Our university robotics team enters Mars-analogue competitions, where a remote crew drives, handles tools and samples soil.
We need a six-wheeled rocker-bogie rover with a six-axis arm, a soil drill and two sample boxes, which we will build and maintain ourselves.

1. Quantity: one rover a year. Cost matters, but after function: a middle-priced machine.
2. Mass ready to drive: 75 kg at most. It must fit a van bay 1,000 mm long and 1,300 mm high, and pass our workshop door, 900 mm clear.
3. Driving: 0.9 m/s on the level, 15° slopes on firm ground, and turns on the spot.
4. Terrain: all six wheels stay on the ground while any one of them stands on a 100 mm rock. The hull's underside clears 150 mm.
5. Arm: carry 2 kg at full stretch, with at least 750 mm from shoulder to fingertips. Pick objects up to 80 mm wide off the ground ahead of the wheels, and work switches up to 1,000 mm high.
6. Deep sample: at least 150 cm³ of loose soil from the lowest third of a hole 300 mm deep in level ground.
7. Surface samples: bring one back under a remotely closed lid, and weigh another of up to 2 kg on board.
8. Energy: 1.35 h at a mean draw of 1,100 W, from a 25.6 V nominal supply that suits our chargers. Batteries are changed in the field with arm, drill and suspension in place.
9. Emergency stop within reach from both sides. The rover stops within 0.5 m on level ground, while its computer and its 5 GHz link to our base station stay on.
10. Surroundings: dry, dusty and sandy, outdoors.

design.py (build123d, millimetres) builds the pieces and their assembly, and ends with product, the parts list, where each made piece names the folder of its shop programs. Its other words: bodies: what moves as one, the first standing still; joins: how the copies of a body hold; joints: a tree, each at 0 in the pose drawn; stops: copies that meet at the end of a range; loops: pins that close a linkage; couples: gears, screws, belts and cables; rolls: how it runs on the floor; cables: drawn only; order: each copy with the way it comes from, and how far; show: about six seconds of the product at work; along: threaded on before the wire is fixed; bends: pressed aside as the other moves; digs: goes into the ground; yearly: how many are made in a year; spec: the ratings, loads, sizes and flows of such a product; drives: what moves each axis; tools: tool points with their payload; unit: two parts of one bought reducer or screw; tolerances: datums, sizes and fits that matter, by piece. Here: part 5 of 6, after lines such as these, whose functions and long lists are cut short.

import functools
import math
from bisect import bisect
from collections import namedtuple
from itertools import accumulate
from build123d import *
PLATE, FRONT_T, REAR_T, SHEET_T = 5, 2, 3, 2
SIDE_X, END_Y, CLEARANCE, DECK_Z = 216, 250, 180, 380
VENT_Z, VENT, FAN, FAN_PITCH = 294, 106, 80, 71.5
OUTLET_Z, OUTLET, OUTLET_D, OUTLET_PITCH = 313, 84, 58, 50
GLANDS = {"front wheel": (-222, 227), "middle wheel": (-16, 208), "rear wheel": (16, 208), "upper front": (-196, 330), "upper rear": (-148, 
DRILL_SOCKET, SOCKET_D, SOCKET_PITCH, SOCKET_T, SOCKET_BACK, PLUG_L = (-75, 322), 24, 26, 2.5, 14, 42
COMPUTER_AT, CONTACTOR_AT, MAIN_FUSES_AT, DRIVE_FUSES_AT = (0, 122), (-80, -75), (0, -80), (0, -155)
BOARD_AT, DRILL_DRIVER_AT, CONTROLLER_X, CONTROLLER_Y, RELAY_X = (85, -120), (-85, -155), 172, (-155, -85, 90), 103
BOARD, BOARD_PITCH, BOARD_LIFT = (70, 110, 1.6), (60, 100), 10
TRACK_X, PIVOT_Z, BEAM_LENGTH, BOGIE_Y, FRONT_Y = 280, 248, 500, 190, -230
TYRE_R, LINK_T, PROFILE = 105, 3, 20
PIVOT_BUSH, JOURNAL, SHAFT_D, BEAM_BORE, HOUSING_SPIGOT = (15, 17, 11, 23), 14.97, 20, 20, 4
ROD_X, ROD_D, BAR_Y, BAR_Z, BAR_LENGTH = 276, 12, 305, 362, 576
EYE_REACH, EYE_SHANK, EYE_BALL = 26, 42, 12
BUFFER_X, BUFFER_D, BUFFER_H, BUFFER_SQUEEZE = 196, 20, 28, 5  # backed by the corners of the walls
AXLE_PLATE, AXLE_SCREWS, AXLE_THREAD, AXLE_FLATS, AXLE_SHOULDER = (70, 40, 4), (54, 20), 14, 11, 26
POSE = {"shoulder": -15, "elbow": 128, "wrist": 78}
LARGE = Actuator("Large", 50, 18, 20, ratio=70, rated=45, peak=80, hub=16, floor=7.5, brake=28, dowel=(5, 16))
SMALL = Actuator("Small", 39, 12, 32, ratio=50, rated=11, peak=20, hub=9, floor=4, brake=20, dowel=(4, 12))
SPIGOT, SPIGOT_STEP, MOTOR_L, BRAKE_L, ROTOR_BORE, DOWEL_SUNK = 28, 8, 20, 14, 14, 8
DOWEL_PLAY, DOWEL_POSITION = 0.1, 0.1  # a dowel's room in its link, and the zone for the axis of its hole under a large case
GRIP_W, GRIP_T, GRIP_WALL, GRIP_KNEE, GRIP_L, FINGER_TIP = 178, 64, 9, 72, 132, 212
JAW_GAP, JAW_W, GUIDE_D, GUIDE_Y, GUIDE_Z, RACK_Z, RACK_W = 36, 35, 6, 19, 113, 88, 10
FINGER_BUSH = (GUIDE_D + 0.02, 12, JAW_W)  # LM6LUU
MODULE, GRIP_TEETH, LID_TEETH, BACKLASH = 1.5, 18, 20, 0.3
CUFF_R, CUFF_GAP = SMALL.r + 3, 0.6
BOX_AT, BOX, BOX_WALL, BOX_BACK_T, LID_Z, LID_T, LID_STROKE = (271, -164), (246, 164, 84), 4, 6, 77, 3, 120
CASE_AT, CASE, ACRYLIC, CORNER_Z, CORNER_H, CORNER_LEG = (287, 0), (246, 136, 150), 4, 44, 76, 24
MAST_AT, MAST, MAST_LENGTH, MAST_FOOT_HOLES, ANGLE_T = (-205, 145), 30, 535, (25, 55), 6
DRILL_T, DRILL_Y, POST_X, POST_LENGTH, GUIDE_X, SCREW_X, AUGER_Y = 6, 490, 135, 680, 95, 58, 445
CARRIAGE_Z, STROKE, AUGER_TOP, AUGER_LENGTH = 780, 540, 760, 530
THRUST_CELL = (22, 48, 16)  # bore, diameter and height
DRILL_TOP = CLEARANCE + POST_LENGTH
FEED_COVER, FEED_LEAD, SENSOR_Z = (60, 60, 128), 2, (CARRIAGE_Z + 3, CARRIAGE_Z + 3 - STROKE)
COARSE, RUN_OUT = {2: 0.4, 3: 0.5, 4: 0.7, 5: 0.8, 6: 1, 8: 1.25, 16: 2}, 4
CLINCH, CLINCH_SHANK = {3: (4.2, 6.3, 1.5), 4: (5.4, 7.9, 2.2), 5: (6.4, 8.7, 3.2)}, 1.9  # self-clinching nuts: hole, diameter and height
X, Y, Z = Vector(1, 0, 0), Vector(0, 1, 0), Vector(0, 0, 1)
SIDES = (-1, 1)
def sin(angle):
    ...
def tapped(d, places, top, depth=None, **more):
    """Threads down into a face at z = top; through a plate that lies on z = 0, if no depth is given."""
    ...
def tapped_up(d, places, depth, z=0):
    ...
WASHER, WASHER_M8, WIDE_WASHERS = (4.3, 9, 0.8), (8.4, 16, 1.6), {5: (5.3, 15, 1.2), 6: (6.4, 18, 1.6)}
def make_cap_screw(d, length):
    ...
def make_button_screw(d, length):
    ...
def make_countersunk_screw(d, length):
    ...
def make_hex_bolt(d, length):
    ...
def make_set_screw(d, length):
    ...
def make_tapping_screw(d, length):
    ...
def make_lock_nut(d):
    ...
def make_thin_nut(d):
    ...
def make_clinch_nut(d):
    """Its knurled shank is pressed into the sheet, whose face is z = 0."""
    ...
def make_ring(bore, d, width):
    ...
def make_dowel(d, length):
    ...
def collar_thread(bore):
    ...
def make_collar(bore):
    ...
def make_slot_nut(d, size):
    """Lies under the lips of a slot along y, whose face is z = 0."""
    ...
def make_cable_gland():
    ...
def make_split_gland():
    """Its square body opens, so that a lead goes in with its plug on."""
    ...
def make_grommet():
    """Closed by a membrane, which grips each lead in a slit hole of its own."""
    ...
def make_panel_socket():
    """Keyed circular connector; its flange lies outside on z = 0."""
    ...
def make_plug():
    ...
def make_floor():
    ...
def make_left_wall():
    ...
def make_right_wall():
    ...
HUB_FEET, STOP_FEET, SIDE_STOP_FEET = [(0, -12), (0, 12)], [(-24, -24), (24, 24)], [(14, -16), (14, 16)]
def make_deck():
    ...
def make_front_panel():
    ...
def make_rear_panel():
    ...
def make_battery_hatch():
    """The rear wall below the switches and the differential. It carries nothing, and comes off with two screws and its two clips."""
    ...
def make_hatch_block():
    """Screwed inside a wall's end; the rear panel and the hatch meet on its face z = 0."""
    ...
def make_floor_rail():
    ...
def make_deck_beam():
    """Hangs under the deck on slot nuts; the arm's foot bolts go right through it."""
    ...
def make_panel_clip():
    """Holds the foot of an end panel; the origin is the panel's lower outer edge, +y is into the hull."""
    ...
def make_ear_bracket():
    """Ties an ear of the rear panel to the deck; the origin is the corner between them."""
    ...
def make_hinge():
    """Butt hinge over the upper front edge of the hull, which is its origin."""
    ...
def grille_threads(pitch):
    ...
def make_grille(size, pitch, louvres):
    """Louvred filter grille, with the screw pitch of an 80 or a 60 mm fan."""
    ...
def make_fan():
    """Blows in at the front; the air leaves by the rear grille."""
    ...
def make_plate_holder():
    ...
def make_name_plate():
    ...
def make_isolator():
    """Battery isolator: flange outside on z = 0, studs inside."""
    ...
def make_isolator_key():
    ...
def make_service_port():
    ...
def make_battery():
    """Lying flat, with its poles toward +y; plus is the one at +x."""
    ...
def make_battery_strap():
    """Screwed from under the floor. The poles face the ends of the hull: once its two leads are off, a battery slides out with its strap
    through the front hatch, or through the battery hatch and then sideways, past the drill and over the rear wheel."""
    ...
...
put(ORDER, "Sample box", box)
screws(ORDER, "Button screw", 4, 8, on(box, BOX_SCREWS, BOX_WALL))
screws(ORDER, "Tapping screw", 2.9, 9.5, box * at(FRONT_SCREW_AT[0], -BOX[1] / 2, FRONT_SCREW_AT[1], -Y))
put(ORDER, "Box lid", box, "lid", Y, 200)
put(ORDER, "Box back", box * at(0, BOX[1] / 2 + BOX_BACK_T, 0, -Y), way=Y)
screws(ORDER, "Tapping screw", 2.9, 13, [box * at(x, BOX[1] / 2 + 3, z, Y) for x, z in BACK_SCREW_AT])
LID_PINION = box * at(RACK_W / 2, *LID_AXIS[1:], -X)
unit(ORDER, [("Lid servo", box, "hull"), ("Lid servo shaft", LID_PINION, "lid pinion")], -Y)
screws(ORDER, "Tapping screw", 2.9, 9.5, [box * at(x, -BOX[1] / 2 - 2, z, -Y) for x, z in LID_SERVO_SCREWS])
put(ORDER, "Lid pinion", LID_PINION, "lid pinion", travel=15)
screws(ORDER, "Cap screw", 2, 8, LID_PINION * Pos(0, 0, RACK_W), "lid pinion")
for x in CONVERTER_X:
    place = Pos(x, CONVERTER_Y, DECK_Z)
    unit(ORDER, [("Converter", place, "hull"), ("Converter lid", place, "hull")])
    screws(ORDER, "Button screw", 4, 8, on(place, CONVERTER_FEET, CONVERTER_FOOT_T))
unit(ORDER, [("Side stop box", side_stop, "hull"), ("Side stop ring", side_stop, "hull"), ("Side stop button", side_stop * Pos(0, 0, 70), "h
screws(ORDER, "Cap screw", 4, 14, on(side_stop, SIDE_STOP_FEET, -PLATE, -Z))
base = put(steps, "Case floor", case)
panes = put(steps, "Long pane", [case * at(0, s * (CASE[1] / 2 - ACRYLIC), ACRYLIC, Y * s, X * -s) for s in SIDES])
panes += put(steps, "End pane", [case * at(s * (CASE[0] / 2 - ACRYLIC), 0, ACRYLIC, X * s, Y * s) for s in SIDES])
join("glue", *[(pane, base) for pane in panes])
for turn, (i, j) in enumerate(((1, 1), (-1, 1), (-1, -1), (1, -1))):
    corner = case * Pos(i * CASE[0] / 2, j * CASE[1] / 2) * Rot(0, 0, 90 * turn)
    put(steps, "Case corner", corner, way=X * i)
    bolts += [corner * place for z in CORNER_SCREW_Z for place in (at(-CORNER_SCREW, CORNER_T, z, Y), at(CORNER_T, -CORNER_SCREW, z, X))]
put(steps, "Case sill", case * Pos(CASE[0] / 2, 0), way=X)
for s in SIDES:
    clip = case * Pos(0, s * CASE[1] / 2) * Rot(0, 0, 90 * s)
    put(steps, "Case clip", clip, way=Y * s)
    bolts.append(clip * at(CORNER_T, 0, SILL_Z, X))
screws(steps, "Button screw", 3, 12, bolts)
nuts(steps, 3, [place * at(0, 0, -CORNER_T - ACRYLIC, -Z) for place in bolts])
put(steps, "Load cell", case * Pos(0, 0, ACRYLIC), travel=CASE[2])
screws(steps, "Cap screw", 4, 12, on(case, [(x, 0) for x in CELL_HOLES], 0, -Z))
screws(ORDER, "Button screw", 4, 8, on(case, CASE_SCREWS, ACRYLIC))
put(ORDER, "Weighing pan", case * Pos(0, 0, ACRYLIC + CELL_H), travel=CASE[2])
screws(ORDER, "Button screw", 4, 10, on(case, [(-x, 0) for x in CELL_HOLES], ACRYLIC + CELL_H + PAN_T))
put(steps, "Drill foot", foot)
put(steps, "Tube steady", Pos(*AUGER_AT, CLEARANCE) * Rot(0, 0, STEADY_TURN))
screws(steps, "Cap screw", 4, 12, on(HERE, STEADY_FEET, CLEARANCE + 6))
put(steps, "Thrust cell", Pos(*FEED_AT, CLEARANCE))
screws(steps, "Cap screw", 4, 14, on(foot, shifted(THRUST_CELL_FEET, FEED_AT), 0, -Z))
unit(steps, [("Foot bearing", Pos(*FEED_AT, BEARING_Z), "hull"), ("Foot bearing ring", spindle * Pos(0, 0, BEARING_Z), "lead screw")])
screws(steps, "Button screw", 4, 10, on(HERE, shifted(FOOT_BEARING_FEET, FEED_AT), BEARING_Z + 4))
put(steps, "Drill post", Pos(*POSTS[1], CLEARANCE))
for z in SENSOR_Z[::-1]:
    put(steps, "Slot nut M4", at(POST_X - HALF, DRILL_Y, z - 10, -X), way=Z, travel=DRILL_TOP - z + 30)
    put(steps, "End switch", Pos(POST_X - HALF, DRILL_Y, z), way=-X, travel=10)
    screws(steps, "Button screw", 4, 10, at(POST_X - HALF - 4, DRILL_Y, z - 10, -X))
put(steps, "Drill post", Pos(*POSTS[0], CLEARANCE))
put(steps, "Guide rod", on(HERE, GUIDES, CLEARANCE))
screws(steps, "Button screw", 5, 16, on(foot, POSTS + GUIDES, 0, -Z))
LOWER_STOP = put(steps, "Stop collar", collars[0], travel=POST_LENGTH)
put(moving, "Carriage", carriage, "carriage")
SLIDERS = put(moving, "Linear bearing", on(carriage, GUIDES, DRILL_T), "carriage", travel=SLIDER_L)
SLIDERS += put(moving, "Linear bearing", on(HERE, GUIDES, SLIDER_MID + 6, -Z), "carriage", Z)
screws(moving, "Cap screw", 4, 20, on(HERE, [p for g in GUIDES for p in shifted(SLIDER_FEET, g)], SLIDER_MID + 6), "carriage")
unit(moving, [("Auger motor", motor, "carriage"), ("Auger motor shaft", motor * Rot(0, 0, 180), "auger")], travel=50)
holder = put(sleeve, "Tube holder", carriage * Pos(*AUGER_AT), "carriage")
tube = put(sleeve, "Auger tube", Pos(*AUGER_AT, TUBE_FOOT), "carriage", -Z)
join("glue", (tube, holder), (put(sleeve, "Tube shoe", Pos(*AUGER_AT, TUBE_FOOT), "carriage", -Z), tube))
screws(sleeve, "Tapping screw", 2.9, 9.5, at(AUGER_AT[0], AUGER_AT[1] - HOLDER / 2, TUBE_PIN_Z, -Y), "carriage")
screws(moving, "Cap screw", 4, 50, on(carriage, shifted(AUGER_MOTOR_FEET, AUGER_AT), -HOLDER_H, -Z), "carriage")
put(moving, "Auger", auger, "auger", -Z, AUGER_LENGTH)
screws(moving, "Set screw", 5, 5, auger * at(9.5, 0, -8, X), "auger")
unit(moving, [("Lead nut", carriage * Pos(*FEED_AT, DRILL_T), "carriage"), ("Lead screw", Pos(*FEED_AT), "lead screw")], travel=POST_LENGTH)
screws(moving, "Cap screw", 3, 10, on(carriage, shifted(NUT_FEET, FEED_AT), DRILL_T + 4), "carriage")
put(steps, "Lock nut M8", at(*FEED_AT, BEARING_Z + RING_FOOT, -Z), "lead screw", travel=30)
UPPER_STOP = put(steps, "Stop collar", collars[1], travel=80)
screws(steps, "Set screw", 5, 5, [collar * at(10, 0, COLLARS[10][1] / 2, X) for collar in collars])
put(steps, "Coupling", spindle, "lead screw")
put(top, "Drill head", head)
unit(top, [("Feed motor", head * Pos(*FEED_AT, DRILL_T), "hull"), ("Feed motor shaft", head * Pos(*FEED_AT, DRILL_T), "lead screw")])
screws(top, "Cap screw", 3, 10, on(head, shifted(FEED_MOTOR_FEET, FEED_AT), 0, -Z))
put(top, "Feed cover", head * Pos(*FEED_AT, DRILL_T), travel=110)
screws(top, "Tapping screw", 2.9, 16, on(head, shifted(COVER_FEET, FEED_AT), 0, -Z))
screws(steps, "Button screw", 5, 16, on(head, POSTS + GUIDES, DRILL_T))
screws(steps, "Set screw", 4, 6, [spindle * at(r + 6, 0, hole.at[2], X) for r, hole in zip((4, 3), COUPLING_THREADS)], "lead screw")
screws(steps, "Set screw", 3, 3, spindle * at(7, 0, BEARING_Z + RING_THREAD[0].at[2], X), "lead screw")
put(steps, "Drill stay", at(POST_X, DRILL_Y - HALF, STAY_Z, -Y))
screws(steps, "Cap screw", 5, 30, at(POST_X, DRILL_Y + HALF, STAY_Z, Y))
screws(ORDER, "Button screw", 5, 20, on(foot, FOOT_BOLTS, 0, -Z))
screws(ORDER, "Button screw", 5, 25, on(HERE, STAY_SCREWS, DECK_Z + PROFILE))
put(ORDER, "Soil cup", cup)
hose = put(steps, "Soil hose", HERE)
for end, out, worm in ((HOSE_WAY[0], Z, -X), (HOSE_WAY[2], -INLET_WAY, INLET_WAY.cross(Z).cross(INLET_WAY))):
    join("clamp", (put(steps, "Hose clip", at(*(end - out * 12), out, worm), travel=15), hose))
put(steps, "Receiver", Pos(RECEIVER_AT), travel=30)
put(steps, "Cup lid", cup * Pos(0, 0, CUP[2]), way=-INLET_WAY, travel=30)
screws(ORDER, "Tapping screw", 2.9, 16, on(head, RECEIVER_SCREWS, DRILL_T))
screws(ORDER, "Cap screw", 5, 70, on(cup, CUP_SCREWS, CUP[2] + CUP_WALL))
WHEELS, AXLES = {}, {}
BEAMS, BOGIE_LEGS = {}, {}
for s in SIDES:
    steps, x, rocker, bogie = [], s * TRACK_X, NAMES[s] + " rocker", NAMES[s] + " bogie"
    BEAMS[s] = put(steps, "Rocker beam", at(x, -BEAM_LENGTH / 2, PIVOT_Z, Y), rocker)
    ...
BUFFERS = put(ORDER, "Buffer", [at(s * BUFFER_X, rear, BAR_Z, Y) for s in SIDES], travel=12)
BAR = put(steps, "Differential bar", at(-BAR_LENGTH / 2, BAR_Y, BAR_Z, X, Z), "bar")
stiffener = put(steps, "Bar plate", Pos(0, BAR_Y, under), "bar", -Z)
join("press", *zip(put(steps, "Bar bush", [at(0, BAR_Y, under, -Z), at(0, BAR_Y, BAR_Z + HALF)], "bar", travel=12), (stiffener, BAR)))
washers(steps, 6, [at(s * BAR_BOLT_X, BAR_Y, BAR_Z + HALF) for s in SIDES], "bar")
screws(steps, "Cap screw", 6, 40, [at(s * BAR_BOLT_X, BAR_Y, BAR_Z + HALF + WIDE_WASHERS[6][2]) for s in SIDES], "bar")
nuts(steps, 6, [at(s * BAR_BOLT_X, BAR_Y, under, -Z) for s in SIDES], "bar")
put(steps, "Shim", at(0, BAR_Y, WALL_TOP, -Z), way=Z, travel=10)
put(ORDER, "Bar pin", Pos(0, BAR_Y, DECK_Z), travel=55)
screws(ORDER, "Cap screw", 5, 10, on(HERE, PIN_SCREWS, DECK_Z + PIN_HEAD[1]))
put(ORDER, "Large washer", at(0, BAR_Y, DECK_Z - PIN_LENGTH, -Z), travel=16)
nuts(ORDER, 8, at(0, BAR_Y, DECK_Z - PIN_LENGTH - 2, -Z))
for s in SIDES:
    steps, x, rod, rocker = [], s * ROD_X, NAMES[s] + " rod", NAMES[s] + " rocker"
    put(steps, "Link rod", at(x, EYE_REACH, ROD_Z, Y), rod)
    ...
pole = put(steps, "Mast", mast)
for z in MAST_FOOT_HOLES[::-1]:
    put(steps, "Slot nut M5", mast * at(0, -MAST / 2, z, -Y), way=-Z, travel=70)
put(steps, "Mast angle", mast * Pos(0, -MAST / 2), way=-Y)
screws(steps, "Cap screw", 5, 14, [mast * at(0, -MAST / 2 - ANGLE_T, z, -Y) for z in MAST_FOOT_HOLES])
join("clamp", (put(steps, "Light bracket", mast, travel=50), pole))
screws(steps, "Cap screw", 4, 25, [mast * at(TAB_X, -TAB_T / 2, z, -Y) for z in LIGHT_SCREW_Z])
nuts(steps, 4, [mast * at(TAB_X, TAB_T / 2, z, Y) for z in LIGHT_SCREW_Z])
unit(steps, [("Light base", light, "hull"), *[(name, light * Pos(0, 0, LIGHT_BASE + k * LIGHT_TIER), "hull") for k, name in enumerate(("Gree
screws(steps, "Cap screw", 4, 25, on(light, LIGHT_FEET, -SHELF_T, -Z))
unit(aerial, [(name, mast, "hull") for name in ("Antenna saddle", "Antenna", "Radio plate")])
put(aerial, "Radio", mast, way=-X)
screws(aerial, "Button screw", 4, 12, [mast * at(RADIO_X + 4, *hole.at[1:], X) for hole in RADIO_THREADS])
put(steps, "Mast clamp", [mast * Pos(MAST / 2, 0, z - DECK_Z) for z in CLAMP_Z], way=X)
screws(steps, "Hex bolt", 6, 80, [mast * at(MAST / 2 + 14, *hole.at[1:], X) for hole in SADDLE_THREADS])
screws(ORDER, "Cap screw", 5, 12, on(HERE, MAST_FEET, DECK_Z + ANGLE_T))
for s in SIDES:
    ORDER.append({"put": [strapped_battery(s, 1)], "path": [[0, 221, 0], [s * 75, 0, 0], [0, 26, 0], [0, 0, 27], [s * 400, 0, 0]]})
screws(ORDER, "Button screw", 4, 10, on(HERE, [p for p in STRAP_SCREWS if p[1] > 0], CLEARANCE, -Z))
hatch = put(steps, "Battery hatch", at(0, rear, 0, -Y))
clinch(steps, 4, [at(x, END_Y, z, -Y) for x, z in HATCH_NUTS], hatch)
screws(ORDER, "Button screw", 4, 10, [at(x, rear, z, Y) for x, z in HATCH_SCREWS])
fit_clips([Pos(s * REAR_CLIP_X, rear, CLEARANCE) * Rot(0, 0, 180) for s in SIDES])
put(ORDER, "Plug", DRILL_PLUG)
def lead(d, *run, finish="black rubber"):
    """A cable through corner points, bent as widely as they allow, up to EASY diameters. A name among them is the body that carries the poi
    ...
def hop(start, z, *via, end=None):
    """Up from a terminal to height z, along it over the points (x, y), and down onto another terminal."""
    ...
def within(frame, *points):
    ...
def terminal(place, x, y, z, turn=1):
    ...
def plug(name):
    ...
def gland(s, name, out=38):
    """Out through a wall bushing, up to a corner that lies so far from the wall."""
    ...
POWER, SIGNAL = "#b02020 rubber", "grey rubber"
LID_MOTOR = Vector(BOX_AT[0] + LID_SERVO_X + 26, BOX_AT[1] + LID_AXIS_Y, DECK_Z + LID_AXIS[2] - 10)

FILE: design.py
lead(4, *hop(plug("lid"), GLANDS["upper front"][1], (150, GLANDS["upper front"][0])), *gland(1, "upper front", 46), (345, -235, 335), (250, -275, 372), (110, -275, 392), (60, -275, 395), (85, -290, 445), (258, -292, 375),
     (335, -280, 380), LID_MOTOR + X * 25, LID_MOTOR)
CELL_END = Vector(CASE_AT[0] + 40, CASE_AT[1], DECK_Z + ACRYLIC + 8)
lead(4, *hop(plug("load cell"), GLANDS["upper rear"][1], (150, GLANDS["upper rear"][0])), *gland(1, "upper rear", 46), *[(CASE_AT[0] + CELL_LEAD_X, y, z) for y, z in ((-90, 340), (0, 350), (0, DECK_Z - 1), (0, CELL_END.Z))], CELL_END)

# Drill: its five leads end in one plug on the rear panel. The auger's hangs free beside the hose, the others run down the posts and along the foot
DRIVER = [terminal(DRILL_DRIVER_AT, *p) for p in ((-19, -14, 25), (-19, 2, 25), (-4, 26, 23), (14, 26, 23), (-19, 10, 25))]
lead(7, *hop(terminal(DRIVE_FUSES_AT, -31, 14, 24), 334, end=DRIVER[0]))
lead(3, *hop(plug("drill"), 312, end=DRIVER[1]), finish=SIGNAL)
POLES = [(-2.5, -2.5), (2.5, -2.5), (-3, 2.5), (3, 2.5), (0, 3.5)]
for d, pole, end in zip((5, 5, 3, 3, 3), POLES, (DRIVER[2], DRIVER[3], plug("upper switch"), plug("lower switch"), DRIVER[4])):
    start, corner = within(DRILL_PLUG, (*pole, -SOCKET_BACK), (*pole, -SOCKET_BACK - 12))
    lead(d, start, corner, (corner.X, 195, corner.Z + 16), (corner.X + 10, 30, corner.Z + 16), *hop(end, corner.Z + 16)[::-1])


def to_plug(k, reach):
    return within(DRILL_PLUG, (*POLES[k], PLUG_L + reach), (*POLES[k], PLUG_L))


AUGER_END = (-150, AUGER_Y + AUGER_CAN[0] - 29, CARRIAGE_Z + DRILL_T + AUGER_CAN[1])
lead(5, "carriage", AUGER_END, (AUGER_END[0], 385, AUGER_END[2]), (-165, 385, 730), "hull", (-160, 385, 530), (-120, 395, 420), *to_plug(1, 95))
FEED_END = DRILL_TOP + DRILL_T + FEED_COVER[2] - 16
lead(5, (SCREW_X, DRILL_Y - 20, FEED_END), (SCREW_X, DRILL_Y - 32, FEED_END), (SCREW_X, DRILL_Y - 75, FEED_END), (SCREW_X, DRILL_Y - 75, DRILL_TOP + 35), (-60, DRILL_Y - 10, DRILL_TOP + 24),
     (-POST_X + 20, DRILL_Y + 75, DRILL_TOP + 24), (-POST_X + 15, DRILL_Y + 26, DRILL_TOP - 90), (-POST_X + 15, DRILL_Y + 26, CLEARANCE + 4), (-POST_X + 15, 350, CLEARANCE + 4), *to_plug(0, 45))
for k, z in enumerate(SENSOR_Z):
    x, y = POST_X - HALF - 4, DRILL_Y - 24 + 5 * k
    lead(3, (x, DRILL_Y - 7, z), (x, y, z), (x + 4 * k, y, CLEARANCE + 3), (x + 4 * k, 350 - 4 * k, CLEARANCE + 3), (-60, 350 - 4 * k, CLEARANCE + 30), *to_plug(2 + k, 40))
CELL_LEAD = Vector(SCREW_X, DRILL_Y - THRUST_CELL[1] / 2, CLEARANCE + 4)
lead(3, CELL_LEAD, CELL_LEAD - Y * 15, (117, 420, CLEARANCE + 3), (117, 354, CLEARANCE + 3), (-60, 354, CLEARANCE + 30), *to_plug(4, 40), finish=SIGNAL)


def copies(name, piece):
    return [place * piece for place in PLACES[name]]


if __name__ == "__main__":
    assembly = Compound(children=[
        *copies("Arm base", make_arm_base()),  # Arm base
        *copies("Panel socket", make_panel_socket()),  # Panel socket
        *copies("Plug", make_plug()),  # Plug
        *copies("Large gear case", make_gear_case(LARGE)),  # Large gear case
        *copies("Large output bearing", make_output_bearing(LARGE)),  # Large output bearing
        *copies("Large stator", make_stator(LARGE)),  # Large stator
        *copies("Large brake", make_brake(LARGE)),  # Large brake
        *copies("Large joint board", make_joint_board(LARGE)),  # Large joint board
        *copies("Large rotor", make_rotor(LARGE)),  # Large rotor
        *copies("Large flexspline", make_flexspline(LARGE)),  # Large flexspline
        *copies("Shoulder shell", make_shoulder_shell()),  # Shoulder shell
        *copies("Upper arm shell", make_upper_arm_shell()),  # Upper arm shell
        *copies("Elbow shell", make_elbow_shell()),  # Elbow shell
        *copies("Forearm shell", make_forearm_shell()),  # Forearm shell

        *copies("Small gear case", make_gear_case(SMALL)),  # Small gear case
        *copies("Small output bearing", make_output_bearing(SMALL)),  # Small output bearing
        *copies("Small stator", make_stator(SMALL)),  # Small stator
        *copies("Small brake", make_brake(SMALL)),  # Small brake
        *copies("Small joint board", make_joint_board(SMALL)),  # Small joint board
        *copies("Small rotor", make_rotor(SMALL)),  # Small rotor
        *copies("Small flexspline", make_flexspline(SMALL)),  # Small flexspline
        *copies("Wrist shell", make_wrist_shell()),  # Wrist shell
        *copies("Shoulder cover", make_shoulder_cover()),  # Shoulder cover
        *copies("Upper arm root cover", make_upper_arm_root_cover()),  # Upper arm root cover
        *copies("Upper arm tip cover", make_upper_arm_tip_cover()),  # Upper arm tip cover
        *copies("Elbow cover", make_elbow_cover()),  # Elbow cover
        *copies("Waist band", make_cable_band(LARGE)),  # Waist band
        *copies("Forearm band", make_cable_band(LARGE)),  # Forearm band
        *copies("Wrist band", make_cable_band(SMALL._replace(r=CUFF_R))),  # Wrist band
        *copies("Arm fuse", make_arm_fuse()),  # Arm fuse
        *copies("Gripper frame", make_gripper_frame()),  # Gripper frame
        *copies("Gripper servo", make_gripper_servo()),  # Gripper servo
        *copies("Gripper servo horn", make_gripper_servo_horn()),  # Gripper servo horn
        *copies("Gripper pinion", make_gripper_pinion()),  # Gripper pinion
        *copies("Finger", make_finger()),  # Finger
        *copies("Finger bushing", make_ring(*FINGER_BUSH)),  # Finger bushing
        *copies("Finger rod", make_shaft(GUIDE_D, GUIDE_LENGTH, 3)),  # Finger rod
        *copies("Jaw", make_jaw()),  # Jaw
        *copies("Jaw pad", make_jaw_pad()),  # Jaw pad
        *copies("Depth camera", make_depth_camera()),  # Depth camera
        *copies("Camera glass", make_camera_glass()),  # Camera glass
        *copies("Floor", make_floor()),  # Floor
        *copies("Right wall", make_right_wall()),  # Right wall
        *copies("Left wall", make_left_wall()),  # Left wall
        *copies("Floor rail", make_floor_rail()),  # Floor rail
        *copies("Battery", make_battery()),  # Battery
        *copies("Battery strap", make_battery_strap()),  # Battery strap
        *copies("Battery pad", make_battery_pad()),  # Battery pad
        *copies("Battery cushion", make_battery_cushion()),  # Battery cushion
        *copies("Cable gland", make_cable_gland()),  # Cable gland
        *copies("Split gland", make_split_gland()),  # Split gland
        *copies("Pivot block", make_pivot_block()),  # Pivot block
        *copies("Shaft collar", make_collar(SHAFT_D)),  # Shaft collar
        *copies("Rocker shaft", make_rocker_shaft()),  # Rocker shaft
        *copies("Tray", make_tray()),  # Tray
        *copies("Computer", make_computer()),  # Computer
        *copies("Contactor", make_contactor()),  # Contactor
        *copies("Main fuses", make_main_fuses()),  # Main fuses
        *copies("Drive fuses", make_drive_fuses()),  # Drive fuses
        *copies("Drill driver", make_driver("Drill driver")),  # Drill driver
        *copies("Wheel controller", make_driver("Wheel controller")),  # Wheel controller
        *copies("Brake relays", make_brake_relays()),  # Brake relays
        *copies("Board spacer", make_board_spacer()),  # Board spacer
        *copies("Control board", make_control_board()),  # Control board
        *copies("Deck", make_deck()),  # Deck
        *copies("Deck beam", make_deck_beam()),  # Deck beam
        *copies("Grommet", make_grommet()),  # Grommet
        *copies("Stop box", make_stop_box()),  # Stop box
        *copies("Stop box lid", make_stop_box_lid()),  # Stop box lid
        *copies("Stop button", make_stop_button()),  # Stop button
        *copies("USB hub", make_usb_hub()),  # USB hub
        *copies("Camera bracket", make_camera_bracket()),  # Camera bracket
        *copies("Arm pad", make_arm_pad()),  # Arm pad
        *copies("Foot sleeve", make_foot_sleeve()),  # Foot sleeve
        *copies("Front panel", make_front_panel()),  # Front panel
        *copies("Grille", make_grille(VENT, FAN_PITCH, 11)),  # Grille
        *copies("Fan", make_fan()),  # Fan
        *copies("Plate holder", make_plate_holder()),  # Plate holder
        *copies("Name plate", make_name_plate()),  # Name plate
        *copies("Hinge", make_hinge()),  # Hinge
        *copies("Rear panel", make_rear_panel()),  # Rear panel
        *copies("Battery hatch", make_battery_hatch()),  # Battery hatch
        *copies("Hatch block", make_hatch_block()),  # Hatch block
        *copies("Isolator", make_isolator()),  # Isolator
        *copies("Isolator key", make_isolator_key()),  # Isolator key
        *copies("Service port", make_service_port()),  # Service port
        *copies("Outlet grille", make_grille(OUTLET, OUTLET_PITCH, 8)),  # Outlet grille
        *copies("Ear bracket", make_ear_bracket()),  # Ear bracket
        *copies("Panel clip", make_panel_clip()),  # Panel clip
        *copies("Converter", make_converter()),  # Converter
        *copies("Converter lid", make_converter_lid()),  # Converter lid
        *copies("Sample box", make_sample_box()),  # Sample box
        *copies("Box lid", make_box_lid()),  # Box lid
        *copies("Box back", make_box_back()),  # Box back
        *copies("Lid servo", make_lid_servo()),  # Lid servo
        *copies("Lid servo shaft", make_lid_servo_shaft()),  # Lid servo shaft
        *copies("Lid pinion", make_lid_pinion()),  # Lid pinion
        *copies("Side stop box", make_side_stop_box()),  # Side stop box
        *copies("Side stop ring", make_side_stop_ring()),  # Side stop ring
        *copies("Side stop button", make_stop_button()),  # Side stop button
        *copies("Case floor", make_case_floor()),  # Case floor
        *copies("Long pane", make_long_pane()),  # Long pane
        *copies("End pane", make_end_pane()),  # End pane
        *copies("Case corner", make_case_corner()),  # Case corner
        *copies("Case sill", make_case_sill()),  # Case sill
        *copies("Case clip", make_case_clip()),  # Case clip
        *copies("Load cell", make_load_cell()),  # Load cell
        *copies("Weighing pan", make_weighing_pan()),  # Weighing pan
        *copies("Drill foot", make_drill_foot()),  # Drill foot
        *copies("Tube steady", make_tube_steady()),  # Tube steady
        *copies("Foot bearing", make_foot_bearing()),  # Foot bearing
        *copies("Foot bearing ring", make_foot_bearing_ring()),  # Foot bearing ring
        *copies("Drill post", make_drill_post()),  # Drill post
        *copies("End switch", make_end_switch()),  # End switch
        *copies("Guide rod", make_shaft(10, POST_LENGTH, 5)),  # Guide rod
        *copies("Stop collar", make_collar(10)),  # Stop collar
        *copies("Carriage", make_carriage()),  # Carriage
        *copies("Linear bearing", make_linear_bearing()),  # Linear bearing
        *copies("Auger motor", make_auger_motor()),  # Auger motor
        *copies("Auger motor shaft", make_auger_motor_shaft()),  # Auger motor shaft
        *copies("Auger", make_auger()),  # Auger
        *copies("Tube holder", make_tube_holder()),  # Tube holder
        *copies("Auger tube", make_auger_tube()),  # Auger tube
        *copies("Tube shoe", make_tube_shoe()),  # Tube shoe
        *copies("Soil cup", make_soil_cup()),  # Soil cup
        *copies("Cup lid", make_cup_lid()),  # Cup lid
        *copies("Receiver", make_receiver()),  # Receiver
        *copies("Soil hose", make_soil_hose()),  # Soil hose
        *copies("Hose clip", make_hose_clip()),  # Hose clip
        *copies("Thrust cell", make_thrust_cell()),  # Thrust cell
        *copies("Lead nut", make_lead_nut()),  # Lead nut
        *copies("Lead screw", make_lead_screw()),  # Lead screw
        *copies("Coupling", make_coupling()),  # Coupling
        *copies("Drill head", make_drill_head()),  # Drill head
        *copies("Feed motor", make_feed_motor()),  # Feed motor
        *copies("Feed motor shaft", make_feed_motor_shaft()),  # Feed motor shaft
        *copies("Feed cover", make_feed_cover()),  # Feed cover
        *copies("Drill stay", make_drill_stay()),  # Drill stay
        *copies("Rocker beam", make_rocker_beam()),  # Rocker beam
        *copies("Front leg", make_front_leg()),  # Front leg
        *copies("Corner plate", make_corner_plate()),  # Corner plate
        *copies("Lever", make_lever()),  # Lever
        *copies("Bearing housing", make_bearing_housing()),  # Bearing housing
        *copies("Pivot bush", make_pivot_bush()),  # Pivot bush
        *copies("Bogie pin", make_bogie_pin()),  # Bogie pin
        *copies("Hub axle", make_hub_axle()),  # Hub axle
        *copies("Hub stator", make_hub_stator()),  # Hub stator
        *copies("Hub winding", make_hub_winding()),  # Hub winding
        *copies("Hall board", make_hall_board()),  # Hall board
        *copies("Hub shell", make_hub_shell()),  # Hub shell
        *copies("Hub magnets", make_hub_magnets()),  # Hub magnets
        *copies("Hub cover", make_hub_cover()),  # Hub cover
        *copies("Hub bearing inner", make_ring(HUB_BEARING[0], 26, HUB_BEARING[2])),  # Hub bearing inner
        *copies("Hub bearing outer", make_ring(26.2, *HUB_BEARING[1:])),  # Hub bearing outer
        *copies("Tyre", make_tyre()),  # Tyre
        *copies("Rim sleeve", make_rim_sleeve()),  # Rim sleeve
        *copies("Wheel cover", make_wheel_cover()),  # Wheel cover
        *copies("Axle spacer", make_axle_spacer()),  # Axle spacer
        *copies("Axle plate", make_axle_plate()),  # Axle plate
        *copies("Axle nut", make_thin_nut(AXLE_THREAD)),  # Axle nut
        *copies("Bogie plate", make_bogie_plate()),  # Bogie plate
        *copies("Bogie spacer", make_bogie_spacer()),  # Bogie spacer
        *copies("Bogie leg", make_bogie_leg()),  # Bogie leg
        *copies("Pivot cap", make_pivot_cap()),  # Pivot cap
        *copies("Buffer", make_buffer()),  # Buffer
        *copies("Differential bar", make_differential_bar()),  # Differential bar
        *copies("Bar plate", make_bar_plate()),  # Bar plate
        *copies("Bar bush", make_bar_bush()),  # Bar bush
        *copies("Bar sleeve", make_bar_sleeve()),  # Bar sleeve
        *copies("Shim", make_ring(12.1, 18, 1.5)),  # Shim
        *copies("Bar pin", make_bar_pin()),  # Bar pin
        *copies("Link rod", make_link_rod()),  # Link rod
        *copies("Rod end", make_rod_end()),  # Rod end
        *copies("Rod end ball", make_rod_end_ball()),  # Rod end ball
        *copies("Mast", make_mast()),  # Mast
        *copies("Mast angle", make_mast_angle()),  # Mast angle
        *copies("Light bracket", make_light_bracket()),  # Light bracket
        *copies("Light base", make_light_base()),  # Light base
        *copies("Green light", make_light_tier()),  # Green light
        *copies("Amber light", make_light_tier()),  # Amber light
        *copies("Red light", make_light_tier()),  # Red light
        *copies("Light cap", make_light_cap()),  # Light cap
        *copies("Antenna saddle", make_antenna_saddle()),  # Antenna saddle
        *copies("Antenna", make_antenna()),  # Antenna
        *copies("Radio plate", make_radio_plate()),  # Radio plate
        *copies("Radio", make_radio()),  # Radio
        *copies("Mast clamp", make_mast_clamp()),  # Mast clamp
        *copies("Button screw M4x10", make_button_screw(4, 10)),  # Button screw M4x10
        *copies("Cap screw M4x12", make_cap_screw(4, 12)),  # Cap screw M4x12
        *copies("Tapping screw 2.9x13", make_tapping_screw(2.9, 13)),  # Tapping screw 2.9x13
        *copies("Cap screw M4x16", make_cap_screw(4, 16)),  # Cap screw M4x16
        *copies("Cap screw M3x25", make_cap_screw(3, 25)),  # Cap screw M3x25
        *copies("Button screw M3x10", make_button_screw(3, 10)),  # Button screw M3x10
        *copies("Tapping screw 2.9x25", make_tapping_screw(2.9, 25)),  # Tapping screw 2.9x25
        *copies("Button screw M3x8", make_button_screw(3, 8)),  # Button screw M3x8
        *copies("Button screw M5x20", make_button_screw(5, 20)),  # Button screw M5x20
        *copies("Clinch nut M4", make_clinch_nut(4)),  # Clinch nut M4
        *copies("Cap screw M5x35", make_cap_screw(5, 35)),  # Cap screw M5x35
        *copies("Set screw M6x6", make_set_screw(6, 6)),  # Set screw M6x6
        *copies("Button screw M3x6", make_button_screw(3, 6)),  # Button screw M3x6
        *copies("Button screw M5x25", make_button_screw(5, 25)),  # Button screw M5x25
        *copies("Cap screw M4x14", make_cap_screw(4, 14)),  # Cap screw M4x14
        *copies("Lock nut M5", make_lock_nut(5)),  # Lock nut M5
        *copies("Cap screw M5x70", make_cap_screw(5, 70)),  # Cap screw M5x70
        *copies("Cap screw M4x6", make_cap_screw(4, 6)),  # Cap screw M4x6
        *copies("Cap screw M4x20", make_cap_screw(4, 20)),  # Cap screw M4x20
        *copies("Button screw M4x16", make_button_screw(4, 16)),  # Button screw M4x16
        *copies("Button screw M5x10", make_button_screw(5, 10)),  # Button screw M5x10
        *copies("Dowel 5x16", make_dowel(*LARGE.dowel)),  # Dowel 5x16
        *copies("Dowel 4x12", make_dowel(*SMALL.dowel)),  # Dowel 4x12
        *copies("Wide washer M5", make_ring(*WIDE_WASHERS[5])),  # Wide washer M5
        *copies("Wide washer M6", make_ring(*WIDE_WASHERS[6])),  # Wide washer M6
        *copies("Washer M8", make_ring(*WASHER_M8)),  # Washer M8
        *copies("Small slot nut M5", make_slot_nut(5, PROFILE)),  # Small slot nut M5
        *copies("Cap screw M5x12", make_cap_screw(5, 12)),  # Cap screw M5x12
        *copies("Countersunk screw M5x12", make_countersunk_screw(5, 12)),  # Countersunk screw M5x12
        *copies("Clinch nut M3", make_clinch_nut(3)),  # Clinch nut M3
        *copies("Cap screw M3x30", make_cap_screw(3, 30)),  # Cap screw M3x30
        *copies("Tapping screw 2.9x9.5", make_tapping_screw(2.9, 9.5)),  # Tapping screw 2.9x9.5
        *copies("Clinch nut M5", make_clinch_nut(5)),  # Clinch nut M5
        *copies("Button screw M4x8", make_button_screw(4, 8)),  # Button screw M4x8
        *copies("Cap screw M2x8", make_cap_screw(2, 8)),  # Cap screw M2x8
        *copies("Button screw M3x12", make_button_screw(3, 12)),  # Button screw M3x12
        *copies("Lock nut M3", make_lock_nut(3)),  # Lock nut M3
        *copies("Slot nut M4", make_slot_nut(4, PROFILE)),  # Slot nut M4
        *copies("Button screw M5x16", make_button_screw(5, 16)),  # Button screw M5x16
        *copies("Set screw M5x5", make_set_screw(5, 5)),  # Set screw M5x5
        *copies("Cap screw M4x50", make_cap_screw(4, 50)),  # Cap screw M4x50
        *copies("Cap screw M3x10", make_cap_screw(3, 10)),  # Cap screw M3x10
        *copies("Lock nut M8", make_lock_nut(8)),  # Lock nut M8
        *copies("Tapping screw 2.9x16", make_tapping_screw(2.9, 16)),  # Tapping screw 2.9x16
        *copies("Set screw M4x6", make_set_screw(4, 6)),  # Set screw M4x6
        *copies("Set screw M3x3", make_set_screw(3, 3)),  # Set screw M3x3
        *copies("Cap screw M5x30", make_cap_screw(5, 30)),  # Cap screw M5x30
        *copies("Cap screw M5x50", make_cap_screw(5, 50)),  # Cap screw M5x50
        *copies("Cap screw M4x35", make_cap_screw(4, 35)),  # Cap screw M4x35
        *copies("Lock nut M4", make_lock_nut(4)),  # Lock nut M4
        *copies("Washer", make_ring(*WASHER)),  # Washer
        *copies("Cap screw M4x25", make_cap_screw(4, 25)),  # Cap screw M4x25
        *copies("Cap screw M4x55", make_cap_screw(4, 55)),  # Cap screw M4x55
        *copies("Large washer", make_ring(8.4, 24, 2)),  # Large washer
        *copies("Cap screw M8x65", make_cap_screw(8, 65)),  # Cap screw M8x65
        *copies("Hex bolt M8x20", make_hex_bolt(8, 20)),  # Hex bolt M8x20
        *copies("Cap screw M6x40", make_cap_screw(6, 40)),  # Cap screw M6x40
        *copies("Lock nut M6", make_lock_nut(6)),  # Lock nut M6
        *copies("Cap screw M5x10", make_cap_screw(5, 10)),  # Cap screw M5x10
        *copies("Thin nut M8", make_thin_nut(8)),  # Thin nut M8
        *copies("Cap screw M8x25", make_cap_screw(8, 25)),  # Cap screw M8x25
        *copies("Cap screw M8x50", make_cap_screw(8, 50)),  # Cap screw M8x50
        *copies("Slot nut M5", make_slot_nut(5, MAST)),  # Slot nut M5
        *copies("Cap screw M5x14", make_cap_screw(5, 14)),  # Cap screw M5x14
        *copies("Button screw M4x12", make_button_screw(4, 12)),  # Button screw M4x12
        *copies("Hex bolt M6x80", make_hex_bolt(6, 80)),  # Hex bolt M6x80
    ])


# ======== The product

def made(folder, material, finish):
    return {"folder": folder, "material": material, "finish": finish}


def bought(name, finish, material, grams, holes=(), studs=()):
    """A bought part with its tapped holes and its studs (diameter, pitch, from, to)."""
    threads = [{"male": False, "d": h.d, "pitch": COARSE[h.d], "from": listed(h.at), "to": listed(Vector(h.at) + Vector(h.along).normalized() * h.depth)} for h in holes]
    threads += [{"male": True, "d": d, "pitch": pitch, "from": a, "to": b} for d, pitch, a, b in studs]
    return {"bought": name, "finish": finish, "material": material, "grams": grams, **({"threads": threads} if threads else {})}


SHEET, EXTRUSION, BAR_STOCK, STAINLESS = "aluminium 5052-H32", "aluminium 6063-T6", "aluminium 6061-T6", "stainless steel 304"
BLACK, WHITE, ORANGE, RED, YELLOW, ARM_BLACK = "#1b1b1d plastic", "#eeeeec plastic", "#f4551a plastic", "#c8202a plastic", "#e8c020 plastic", "#252629 plastic"
BLACK_ANODISED = "#1b1b1d anodised"
HUB_MOTOR = "brushless hub motor 48 V 350 W, direct drive, with Hall sensors, encoder and thermistor"
STACK_LIGHT, ANTENNA_SET = "LED stack light 40 mm, 12 V 3 W, three tiers", "5 GHz rod antenna with pole saddle and radio plate"
STOP_BOX, SIDE_STOP = "emergency stop box, 40 mm button, 2 NC contacts", "emergency stop post, 40 mm button, 2 NC contacts"
CAMERA, CONVERTER_UNIT = "USB depth camera 90 x 25 x 25, 5 V 3 W", "isolated DC-DC converter 18 to 35 V in, 600 W, set to 24 V or 12 V, with current limit"
LID_SERVO, GRIP_SERVO = "continuous micro servo 5 V 0.15 N m with position feedback and mounting shoe", "serial bus servo 12 V 2.9 N m, 2.7 A at stall, with horn and threaded inserts"
FEED_MOTOR, AUGER_MOTOR = "DC motor with planetary gear, 42 mm, 24 V 45 W, 300 rpm, with encoder", "DC motor with worm gear 10:1, 24 V 250 W for short duty, 400 rpm"
LEAD_SET, ROD_END, KEY_SWITCH = "lead screw Tr10 x 2 with machined ends and flanged nut", "male rod end M8", "battery isolator 48 V 100 A with key"
CONNECTOR = "keyed circular connector, shell 24, flange socket and bayonet plug, 25 A power and signal contacts"

PIECES = {
    **{name: made(name.lower().replace(" ", "_"), material, finish) for material, finish, names in (
        (SHEET, "aluminium", ("Floor", "Right wall", "Left wall", "Deck", "Front panel", "Rear panel", "Battery hatch", "Tray", "Battery strap", "Bar plate", "Drill foot", "Drill head", "Carriage")),
        (SHEET, "white paint", ("Name plate",)),
        (EXTRUSION, "aluminium", ("Floor rail", "Deck beam", "Rocker beam", "Front leg", "Bogie leg", "Differential bar", "Drill post", "Drill stay")),
        (EXTRUSION, BLACK_ANODISED, ("Mast",)),
        (BAR_STOCK, "aluminium", ("Bearing housing", "Hatch block")),
        ("alloy steel 42CrMo4", "blackened steel", ("Rocker shaft", "Bar pin")),  # bar bought quenched and tempered
        (STAINLESS, "stainless steel", ("Corner plate", "Bogie plate", "Lever", "Axle plate", "Link rod", "Pivot cap")),
        ("stainless steel 303", "stainless steel", ("Bogie pin", "Bar sleeve", "Tube shoe", "Foot sleeve")),
        ("acrylic", "clear", ("Case floor", "Long pane", "End pane")),
        ("PC", "clear", ("Auger tube",)),
        ("TPU", "black rubber", ("Tyre",)),  # from a print service
        ("PA12", ARM_BLACK, ("Arm base", *[link + " shell" for link in LINKS], *COVERS)),
        ("PA12", BLACK, ("Gripper frame", "Finger", "Jaw")),
        ("PA12", WHITE, ("Gripper pinion", "Lid pinion", "Light bracket")),
        ("PETG", BLACK, ("Panel clip", "Plate holder", "Box back")),
        ("PETG", "#39393c plastic", ("Wheel cover",)),
        ("PETG", WHITE, ("Ear bracket", "Pivot block", "Bogie spacer", "Axle spacer", "Arm pad", "Sample box", "Box lid")),
        ("PETG", ORANGE, ("Camera bracket", "Case corner", "Case sill", "Case clip", "Weighing pan", "Feed cover", "Tube steady")),
        ("PA12", ORANGE, ("Tube holder", "Receiver", "Soil cup", "Cup lid")),
        ("FR4", "green", ("Control board",))) for name in names},

    **{name: {"bought": standard} for name, standard in FASTENERS.items()},
    "Thin nut M8": {"bought": "ISO4035 M8"},
    "Axle nut": {"bought": "ISO4035 M14x1.5"},
    "Washer": {"bought": "ISO7089 M4"},
    "Shim": bought("shim ring DIN 988, 12 x 18 x 1.5", "steel", "steel", 1.6),
    "Washer M8": {"bought": "ISO7089 M8"},
    **{f"Wide washer M{d}": bought(f"large washer ISO 7093, {bore} x {outside} x {thick}", "stainless steel", STAINLESS, grams) for (d, (bore, outside, thick)), grams in zip(WIDE_WASHERS.items(), (1.5, 2.8))},
    "Pivot bush": bought("flanged PTFE-lined steel plain bush 15 x 17 x 12", "bronze", "steel", 6),
    "Large washer": bought("large washer ISO 7093, 8.4 x 24 x 2", "stainless steel", STAINLESS, 6),
    **{f"Clinch nut M{d}": bought(f"self-clinching nut M{d} with knurled shank", "zinc steel", "steel", grams, tapped(d, [(0, 0)], CLINCH[d][2], CLINCH[d][2] + CLINCH_SHANK))
       for d, grams in ((3, 0.4), (4, 0.8), (5, 1.2))},
    "Slot nut M4": bought("slot nut M4 for slot 5", "zinc steel", "steel", 2, tapped(4, [(0, 0)], -1.8, 4)),
    "Small slot nut M5": bought("slot nut M5 for slot 5", "zinc steel", "steel", 2, tapped(5, [(0, 0)], -1.8, 4)),
    "Slot nut M5": bought("slot nut M5 for slot 8", "zinc steel", "steel", 6, tapped(5, [(0, 0)], -2.7, 6)),
    "Shaft collar": bought("set collar DIN 705, 20 mm", "stainless steel", STAINLESS, 52, collar_thread(SHAFT_D)),
    "Stop collar": bought("set collar DIN 705, 10 mm", "stainless steel", STAINLESS, 18, collar_thread(10)),
    "Cable gland": bought("low cable bushing M16 x 1.5 with strain relief", "light grey plastic", "PA6", 5, studs=[(16, 1.5, [0, 0, 0], [0, 0, -8])]),
    "Split gland": bought("split cable gland M16 x 1.5 with square body", "light grey plastic", "PA6", 14, studs=[(16, 1.5, [0, 0, 0], [0, 0, -8])]),
    "Grommet": bought("rubber membrane grommet for a 44 mm hole and six leads", "black rubber", "rubber EPDM", 11),
    "Panel socket": bought(CONNECTOR, BLACK, "PA6-GF30", 25),
    "Plug": bought(CONNECTOR, BLACK, "PA6-GF30", 35),
    "Hinge": bought("butt hinge 36 x 40", "stainless steel", STAINLESS, 25),
    "Grille": bought("louvred filter grille for an 80 mm fan", BLACK, "ABS", 45, grille_threads(FAN_PITCH)),
    "Outlet grille": bought("louvred filter grille, 60 mm size", BLACK, "ABS", 30, grille_threads(OUTLET_PITCH)),
    "Fan": bought("fan 80 x 25, 12 V 2 W", BLACK, "PBT-GF30", 80),
    "Isolator": bought(KEY_SWITCH, BLACK, "PA6-GF30", 110),
    "Isolator key": bought(KEY_SWITCH, RED, "PA6", 10),
    "Service port": bought("panel socket block: XT60 charging and Ethernet", BLACK, "PA6", 25),
    "Battery": bought("LiFePO4 battery 12.8 V 30 Ah with protection board and thermistor", BLACK, "ABS", 3250),
    "Battery pad": bought("self-adhesive EPDM foam tape 30 x 5, 295 long", "black rubber", "foam", 6),
    "Battery cushion": bought("self-adhesive EPDM foam strip 13 x 40, 120 long", "black rubber", "foam", 8),
    "Computer": bought("compact computer 12 V 150 W with fan, USB-C, CAN, and Ethernet with passive supply", "dark grey paint", "aluminium", 2600, tapped_up(3, FEET["Computer"], 8)),
    "Contactor": bought("DC contactor 24 V coil, 100 A, with precharge resistor and coil diode", BLACK, "PA6-GF30", 200, tapped_up(3, FEET["Contactor"], 8)),
    "Main fuses": bought("fuse block 32 V: two 40 A string fuses, four logic fuses and negative bus", BLACK, "PA6-GF30", 140, tapped_up(3, FEET["Main fuses"], 8)),
    "Drive fuses": bought("blade fuse block 32 V 100 A, eight ways, with negative bus", BLACK, "PA6-GF30", 170, tapped_up(3, FEET["Drive fuses"], 8)),
    "Drill driver": bought("dual DC motor driver 24 V 15 A, 30 A peak, with encoder and analogue inputs, current limits and serial link, on heat spreader", "#1d5c34 plastic", "aluminium", 90, tapped_up(3, FEET["Drill driver"], 8)),
    "Wheel controller": bought("brushless servo controller 12 to 48 V 40 A, CAN, on heat spreader", "#1d5c34 plastic", "aluminium", 105, tapped_up(3, FEET["Wheel controller"], 8)),
    "Brake relays": bought("relay module: three 3-pole changeover relays 16 A, 24 V coils with diodes", "#2048c0 plastic", "PC", 120, tapped_up(3, FEET["Brake relays"], 8)),
    "Board spacer": bought("hexagon spacer M3 x 10, tapped through", "brass", "brass", 2, tapped_up(3, [(0, 0)], BOARD_LIFT)),
    "Stop box": bought(STOP_BOX, BLACK, "PC", 90, tapped_up(4, STOP_FEET, 10)),
    "Stop box lid": bought(STOP_BOX, YELLOW, "PC", 35),
    "Stop button": bought(STOP_BOX, RED, "PA6", 30),
    "Side stop box": bought(SIDE_STOP, BLACK, "PC", 80, tapped_up(4, SIDE_STOP_FEET, 10)),
    "Side stop ring": bought(SIDE_STOP, YELLOW, "PC", 5),
    "Side stop button": bought(SIDE_STOP, RED, "PA6", 30),
    "USB hub": bought("USB-C hub, fed by its cable, 5 V 10 W", BLACK, "ABS", 60, tapped_up(4, HUB_FEET, 10)),
    "Converter": bought(CONVERTER_UNIT, BLACK_ANODISED, "aluminium", 1150),
    "Converter lid": bought(CONVERTER_UNIT, "#1f86d8 plastic", "PC", 150),
    "Depth camera": bought(CAMERA, "aluminium", "aluminium", 66, CAMERA_THREADS),
    "Camera glass": bought(CAMERA, BLACK, "glass", 6),
    "Lid servo": bought(LID_SERVO, "#2048c0 plastic", "PC", 13),
    "Lid servo shaft": bought(LID_SERVO, WHITE, "acetal (POM)", 1, tapped(2, [(0, 0)], RACK_W - 3, 8)),
    "Load cell": bought("bar load cell 5 kg with amplifier, 5 V", "aluminium", "aluminium", 35, CELL_THREADS),
    "Mast angle": bought("angle bracket 70 x 70 for 30 series extrusion", "black paint", "aluminium", 55),
    "Mast clamp": bought("pole clamp bar 84 mm", "zinc steel", "steel", 60),
    "Light base": bought(STACK_LIGHT, BLACK, "PC", 50, tapped_up(4, LIGHT_FEET, 13)),
    "Green light": bought(STACK_LIGHT, "#12b070 plastic", "PC", 35),
    "Amber light": bought(STACK_LIGHT, "#f09010 plastic", "PC", 35),
    "Red light": bought(STACK_LIGHT, "#d01830 plastic", "PC", 35),
    "Light cap": bought(STACK_LIGHT, BLACK, "PC", 8),
    "Antenna": bought(ANTENNA_SET, "#dedcd4 plastic", "ASA", 200, studs=[(16, 2, [ANTENNA, 0, SADDLE_Z[1]], [ANTENNA, 0, SADDLE_Z[1] - 14])]),
    "Antenna saddle": bought(ANTENNA_SET, "grey paint", "aluminium", 230, SADDLE_THREADS + ANTENNA_THREAD),
    "Radio plate": bought(ANTENNA_SET, "#e2dfcc paint", "aluminium", 120),
    "Radio": bought("5 GHz radio, passive Ethernet supply 12 to 24 V 8 W", WHITE, "ASA", 260, RADIO_THREADS),
    "Buffer": bought("polyurethane rubber buffer 20 x 28, 95 Shore A, with M5 stud", "black rubber", "TPU", 15, studs=[(5, 0.8, [0, 0, 0], [0, 0, -8])]),
    "Bar bush": bought("polymer flanged bush 12 x 14 x 7", "dark grey plastic", "acetal (POM)", 0.6),
    "Rod end": bought(ROD_END, "zinc steel", "steel", 28, studs=[(8, 1.25, [EYE_SHANK, 0, 0], [16, 0, 0])]),
    "Rod end ball": bought(ROD_END, "chrome", "steel", 10),
    "Rim sleeve": bought("headed compression limiter for M4, 6 x 5, head 10", "zinc steel", "steel", 0.9),
    "Hub axle": bought(HUB_MOTOR, "zinc steel", "steel", 190, studs=[(AXLE_THREAD, 1.5, [0, 0, -9], [0, 0, 4])]),
    "Hub stator": bought(HUB_MOTOR, "dark grey steel", "steel", 680),
    "Hub winding": bought(HUB_MOTOR, "copper", "copper", 330),
    "Hall board": bought(HUB_MOTOR, "green plastic", "FR4", 8),
    "Hub shell": bought(HUB_MOTOR, "black paint", "aluminium", 480, RIM_THREADS),
    "Hub magnets": bought(HUB_MOTOR, "nickel", "steel", 300),
    "Hub cover": bought(HUB_MOTOR, "black paint", "aluminium", 140),
    "Hub bearing inner": bought(HUB_MOTOR, "steel", "steel", 12),
    "Hub bearing outer": bought(HUB_MOTOR, "steel", "steel", 24),
    **{f"{size.name} {part}": bought(f"strain wave actuator size {2 * size.r}, {size.ratio}:1, 24 V {watts} W, with spring-applied brake, output encoder, CAN driver and threaded inserts", finish, material, round(grams * share), holes)
       for size, watts, share in ((LARGE, 100, 1), (SMALL, 40, 0.45))
       for part, finish, material, grams, holes in (("gear case", "#ee7420 plastic", "PA6-GF30", 190, case_threads(size)), ("output bearing", "#e8e0b0 plastic", "acetal (POM)", 40, ()),
                                                    ("flexspline", "dark grey plastic", "PA6-GF30", 170, hub_threads(size)), ("rotor", "steel", "steel", 330, ()),
                                                    ("stator", "copper", "steel", 290, ()), ("brake", "blackened steel", "steel", 160, ()), ("joint board", "green plastic", "FR4", 40, ()))},
    "Waist band": bought("cable strap 10 mm with saddle, for 100 mm", ORANGE, "PA6", 12),
    "Forearm band": bought("cable strap 10 mm with saddle, white, for 100 mm", WHITE, "PA6", 12),
    "Wrist band": bought("cable strap 10 mm with saddle, for 84 mm", WHITE, "PA6", 10),
    "Arm fuse": bought("self-adhesive in-line holder with low-profile mini blade fuse 15 A 32 V", BLACK, "PA6", 4),
    "Gripper servo": bought(GRIP_SERVO, BLACK, "PA6-GF30", 55, SERVO_THREADS),
    "Gripper servo horn": bought(GRIP_SERVO, "steel", "steel", 12, HORN_THREADS),
    "Jaw pad": bought("self-adhesive rubber pad 44 x 46 x 2", "black rubber", "rubber NR", 5),
    "Finger rod": bought("hardened ground shaft 6 x 175, ends tapped M3", "chrome", "hardened shaft steel", 38, shaft_taps(3, GUIDE_LENGTH)),
    "Finger bushing": bought("long linear ball bushing LM6LUU", "steel", "steel", 16),
    "Guide rod": bought("hardened ground shaft 10 x 680, ends tapped M5", "chrome", "hardened shaft steel", 415, shaft_taps(5, POST_LENGTH)),
    "Linear bearing": bought("long flanged linear ball bearing LMH10L", "steel", "steel", 85),
    "Lead screw": bought(LEAD_SET, "stainless steel", STAINLESS, 340, studs=[(8, 1.25, [0, 0, BEARING_Z + 2], [0, 0, SCREW_FOOT])]),
    "Lead nut": bought(LEAD_SET, "brass", "brass", 30),
    "Foot bearing": bought("flange bearing KFL08 with locking ring", "zinc", "zinc", 25),
    "Foot bearing ring": bought("flange bearing KFL08 with locking ring", "steel", "steel", 10, RING_THREAD),
    "Thrust cell": bought("flanged through-hole load cell 48 x 16, 500 N in tension and compression, with amplifier, 5 V", "aluminium", "aluminium", 60, THRUST_CELL_THREADS),
    "Coupling": bought("jaw coupling 20 x 25, 6 to 8 mm, 5 N m", "aluminium", "aluminium", 18, COUPLING_THREADS),
    "Soil hose": bought("corrugated polyurethane hose, 32 bore, with plain cuffs", "#e8602a plastic", "TPU", 70),
    "Hose clip": bought("worm-drive hose clip DIN 3017, 25 to 40 x 9", "stainless steel", STAINLESS, 14),
    "Feed motor": bought(FEED_MOTOR, "steel", "steel", 480, FEED_MOTOR_THREADS),
    "Feed motor shaft": bought(FEED_MOTOR, "steel", "steel", 10),
    "Auger motor": bought(AUGER_MOTOR, "dark grey paint", "steel", 1350, AUGER_MOTOR_THREADS),
    "Auger motor shaft": bought(AUGER_MOTOR, "steel", "steel", 40),
    "Auger": bought("hardened soil auger 32.5 x 530 with 43 mm cutter and 10 mm socket", "steel", "steel C45", 730, AUGER_THREADS),
    "End switch": bought("inductive end switch 12 V NPN, flat case, 4 mm on all metals", BLACK, "PBT-GF30", 10),
}

# The bar swings until a buffer, squeezed, carries a hanging wheel, and a bogie until the corner of a leg meets the beam
BUFFER_EDGE = (BUFFER_X + BUFFER_D / 2, BAR_Y - END_Y - REAR_T - BUFFER_H + BUFFER_SQUEEZE)
BAR_SWING = round(math.degrees(math.atan2(*BUFFER_EDGE[::-1]) - math.asin(HALF / math.hypot(*BUFFER_EDGE))), 2)
ROCKER_SWING = round(math.degrees(math.asin(ROD_X * sin(BAR_SWING) / (ROD_Z - PIVOT_Z))), 1)
LEG_CORNER = on_leg(1, -PROFILE, PROFILE)
BOGIE_SWING = round(math.degrees(math.acos(PROFILE / math.hypot(*LEG_CORNER)) - math.atan2(LEG_CORNER[0], -LEG_CORNER[1])), 1)
GRIP_RATE, LID_RATE = math.radians(MODULE * GRIP_TEETH / 2), math.radians(MODULE * LID_TEETH / 2)
JAW_RANGE = [-JAW_GAP / 2, GRIP_IN - JAW_GAP / 2 - JAW_W]
ARM_RANGES = [(-179, 179, 0), (-80, 140, POSE["shoulder"]), (-80, 140, POSE["elbow"]), (-179, 179, 0), (-95, 95, POSE["wrist"]), (-179, 179, 0)]


def joint(name, kind, on_body, moves, place, axis, limits=None, **more):
    return {"name": name, "type": kind, "on": on_body, "moves": moves, "at": listed(place), "axis": listed(axis), **({"range": limits} if limits else {}), **more}


def arm_axis(case):
    way = way_of(case)
    return X if abs(way.X) > 0.9 else way


def case_tolerances(frame):
    """The four dowel holes under a large case are drilled and reamed through one bushed plate. The datums are the seat's floor and two opposite holes."""
    holes = case_holes(frame, LARGE, False)
    across = (Vector(holes[1].at) - Vector(holes[0].at)).normalized()
    walls = [listed(Vector(h.at) + (Vector(h.along) + across) * h.d / 2) for h in holes]
    return {"datums": [listed(Vector(holes[0].at) + across * holes[0].d), walls[0], walls[2]],
            "features": [{"at": wall, "size": "H7", "position": DOWEL_POSITION} for wall in walls]}


product = {
    "name": "Six-wheeled rocker-bogie rover",
    "yearly": 1,
    "pieces": PIECES,

    "bodies": BODIES,
    # Screws in metal that have no lock nut are set with medium threadlocker, which is not listed among the joins
    "joins": JOINS,
    # Before its screws are tightened, each doweled seat of the arm is turned against its dowels the way that the arm's weight loads it
    "tolerances": {"Arm base": case_tolerances(BASE_FRAME), **{link + " shell": case_tolerances(end_frame(*LINKS[link][2])) for link in ("Shoulder", "Upper arm")}},
    "joints": [
        joint("differential", "hinge", "hull", "bar", (0, BAR_Y, BAR_Z), Z, [-BAR_SWING, BAR_SWING], holds_by="load"),
        *[j for s, side in NAMES.items() for j in (
            joint(side + " rocker", "hinge", "hull", side + " rocker", (s * TRACK_X, 0, PIVOT_Z), X, [-ROCKER_SWING, ROCKER_SWING], holds_by="load"),
            joint(side + " bogie", "hinge", side + " rocker", side + " bogie", (s * TRACK_X, BOGIE_Y, PIVOT_Z), X, [-BOGIE_SWING, BOGIE_SWING], holds_by="load"),
            joint(side + " rod", "ball", side + " rocker", side + " rod", (s * ROD_X, 0, ROD_Z), Y))],
        *[joint(name, "hinge", WHEELS[name][0], name, (s * (TRACK_X + HALF + sum(STACK) / 2), y, TYRE_R), X) for name, (s, y) in AXLES.items()],
        *[j for (name, size, case, before, after, parts), (low, high, now) in zip(ARM_AXES, ARM_RANGES) for j in (
            joint(name, "hinge", before, after, case.position, arm_axis(case), [low - now, high - now]),
            joint(name + " rotor", "hinge", before, name + " rotor", (case * Pos(0, 0, -size.ring - SPIGOT)).position, arm_axis(case)))],
        joint("gripper", "hinge", "gripper", "gripper pinion", GRIP_PINION.position, way_of(GRIPPER, -Z), [round(v / GRIP_RATE, 1) for v in JAW_RANGE]),
        *[joint(side + " finger", "slide", "gripper", side + " finger", (GRIPPER * Pos(s * (JAW_GAP + JAW_W) / 2, 0, GUIDE_Z)).position, X * s, JAW_RANGE) for s, side in NAMES.items()],
        joint("drill feed", "slide", "hull", "carriage", (GUIDE_X, DRILL_Y, CARRIAGE_Z), -Z, [0, STROKE]),
        joint("lead screw", "hinge", "hull", "lead screw", (*FEED_AT, DRILL_TOP), Z),
        joint("auger", "hinge", "carriage", "auger", (*AUGER_AT, CARRIAGE_Z + DRILL_T), -Z),
        joint("lid servo", "hinge", "hull", "lid pinion", LID_PINION.position, X, [0, round(LID_STROKE / LID_RATE, 1)]),
        joint("lid", "slide", "hull", "lid", (*BOX_AT, DECK_Z + LID_Z), -Y, [0, LID_STROKE]),
    ],
    "loops": [{"between": [side + " rod", "bar"], "type": "ball", "at": [s * ROD_X, BAR_Y, ROD_Z], "axis": [0, 0, 1]} for s, side in NAMES.items()],
    "stops": [
        *[{"joint": "differential", "at": -s * BAR_SWING, "between": [BAR, buffer]} for s, buffer in zip(SIDES, BUFFERS)],
        *[{"joint": NAMES[s] + " bogie", "at": end * BOGIE_SWING, "between": [leg, BEAMS[s]]} for (s, end), leg in BOGIE_LEGS.items()],
        {"joint": "drill feed", "at": 0, "between": [SLIDERS[3], UPPER_STOP]},
        {"joint": "drill feed", "at": STROKE, "between": [SLIDERS[1], LOWER_STOP]},
        {"joint": "lid", "at": 0, "between": ["Box lid-1", "Box back-1"]},
        {"joint": "lid", "at": LID_STROKE, "between": ["Box lid-1", "Sample box-1"]},
        *[{"joint": side + " finger", "at": limit, "between": [FINGERS[s], other]} for s, side in NAMES.items() for limit, other in zip(JAW_RANGE, (FINGERS[-s], "Gripper frame-1"))],
    ],
    "bends": [[buffer, BAR] for buffer in BUFFERS],
    "couples": [
        *[{"follows": name + " rotor", "drive": name, "ratio": -size.ratio, "between": [parts[4], parts[5]], "unit": True} for name, size, case, before, after, parts in ARM_AXES],
        *[{"follows": side + " finger", "drive": "gripper", "ratio": GRIP_RATE, "between": [FINGERS[s], "Gripper pinion-1"]} for s, side in NAMES.items()],
        {"follows": "lead screw", "drive": "drill feed", "ratio": 360 / FEED_LEAD, "between": ["Lead screw-1", "Lead nut-1"], "unit": True},
        {"follows": "lid", "drive": "lid servo", "ratio": LID_RATE, "between": ["Box lid-1", "Lid pinion-1"]},
    ],
    # The ratings are those of the bought units' class. At 72% in the gear, the large joints' 0.9 N m motors give 45 N m and the small ones' 0.31 N m give 11;
    # 2 kg at full stretch ask 38 to 42 of arm 2 and 8.8 of arm 5. Their brakes, 1.3 and 0.32 N m at the rotor, hold 91 and 16 N m.
    # The wheels have no brakes. Shorted by their relays they drag with 400 N for each m/s, which stops the rover in 0.2 m on the level and lets it creep at 0.5 m/s down 15 degrees
    "drives": [
        *[{"joint": name, "by": [stator, magnets], "rated": 5, "peak": 15, "speed": 570} for name, (carrier, tyre, stator, magnets) in WHEELS.items()],
        *[{"joint": name, "by": [parts[2], parts[4]], "rated": size.rated, "peak": size.peak, "speed": 45, "brake": True} for name, size, case, before, after, parts in ARM_AXES],
        {"joint": "gripper", "by": ["Gripper servo-1", "Gripper servo horn-1"], "rated": 1, "peak": 2.9, "speed": 270},  # 37 N on each jaw, whose pads then hold 44 N
        {"joint": "drill feed", "by": ["Feed motor-1", "Feed motor shaft-1"], "rated": 300, "peak": 300, "speed": 10},  # where the thrust cell has the driver stop, pulling; pushing, it stops at 250 N
        {"joint": "auger", "by": ["Auger motor-1", "Auger motor shaft-1"], "rated": 4, "peak": 12, "speed": 2400},
        {"joint": "lid servo", "by": ["Lid servo-1", "Lid servo shaft-1"], "rated": 0.05, "peak": 0.15, "speed": 360},
    ],
    "tools": [{"on": "Gripper frame-1", "at": listed((GRIPPER * Pos(0, 0, FINGER_TIP - 30)).position), "payload_kg": 2}],
    "rolls": {"along": [0, -1, 0], "wheels": [[name, tyre] for name, (carrier, tyre, stator, magnets) in WHEELS.items()]},
    "digs": ["Auger-1", "Auger tube-1", "Tube shoe-1"],
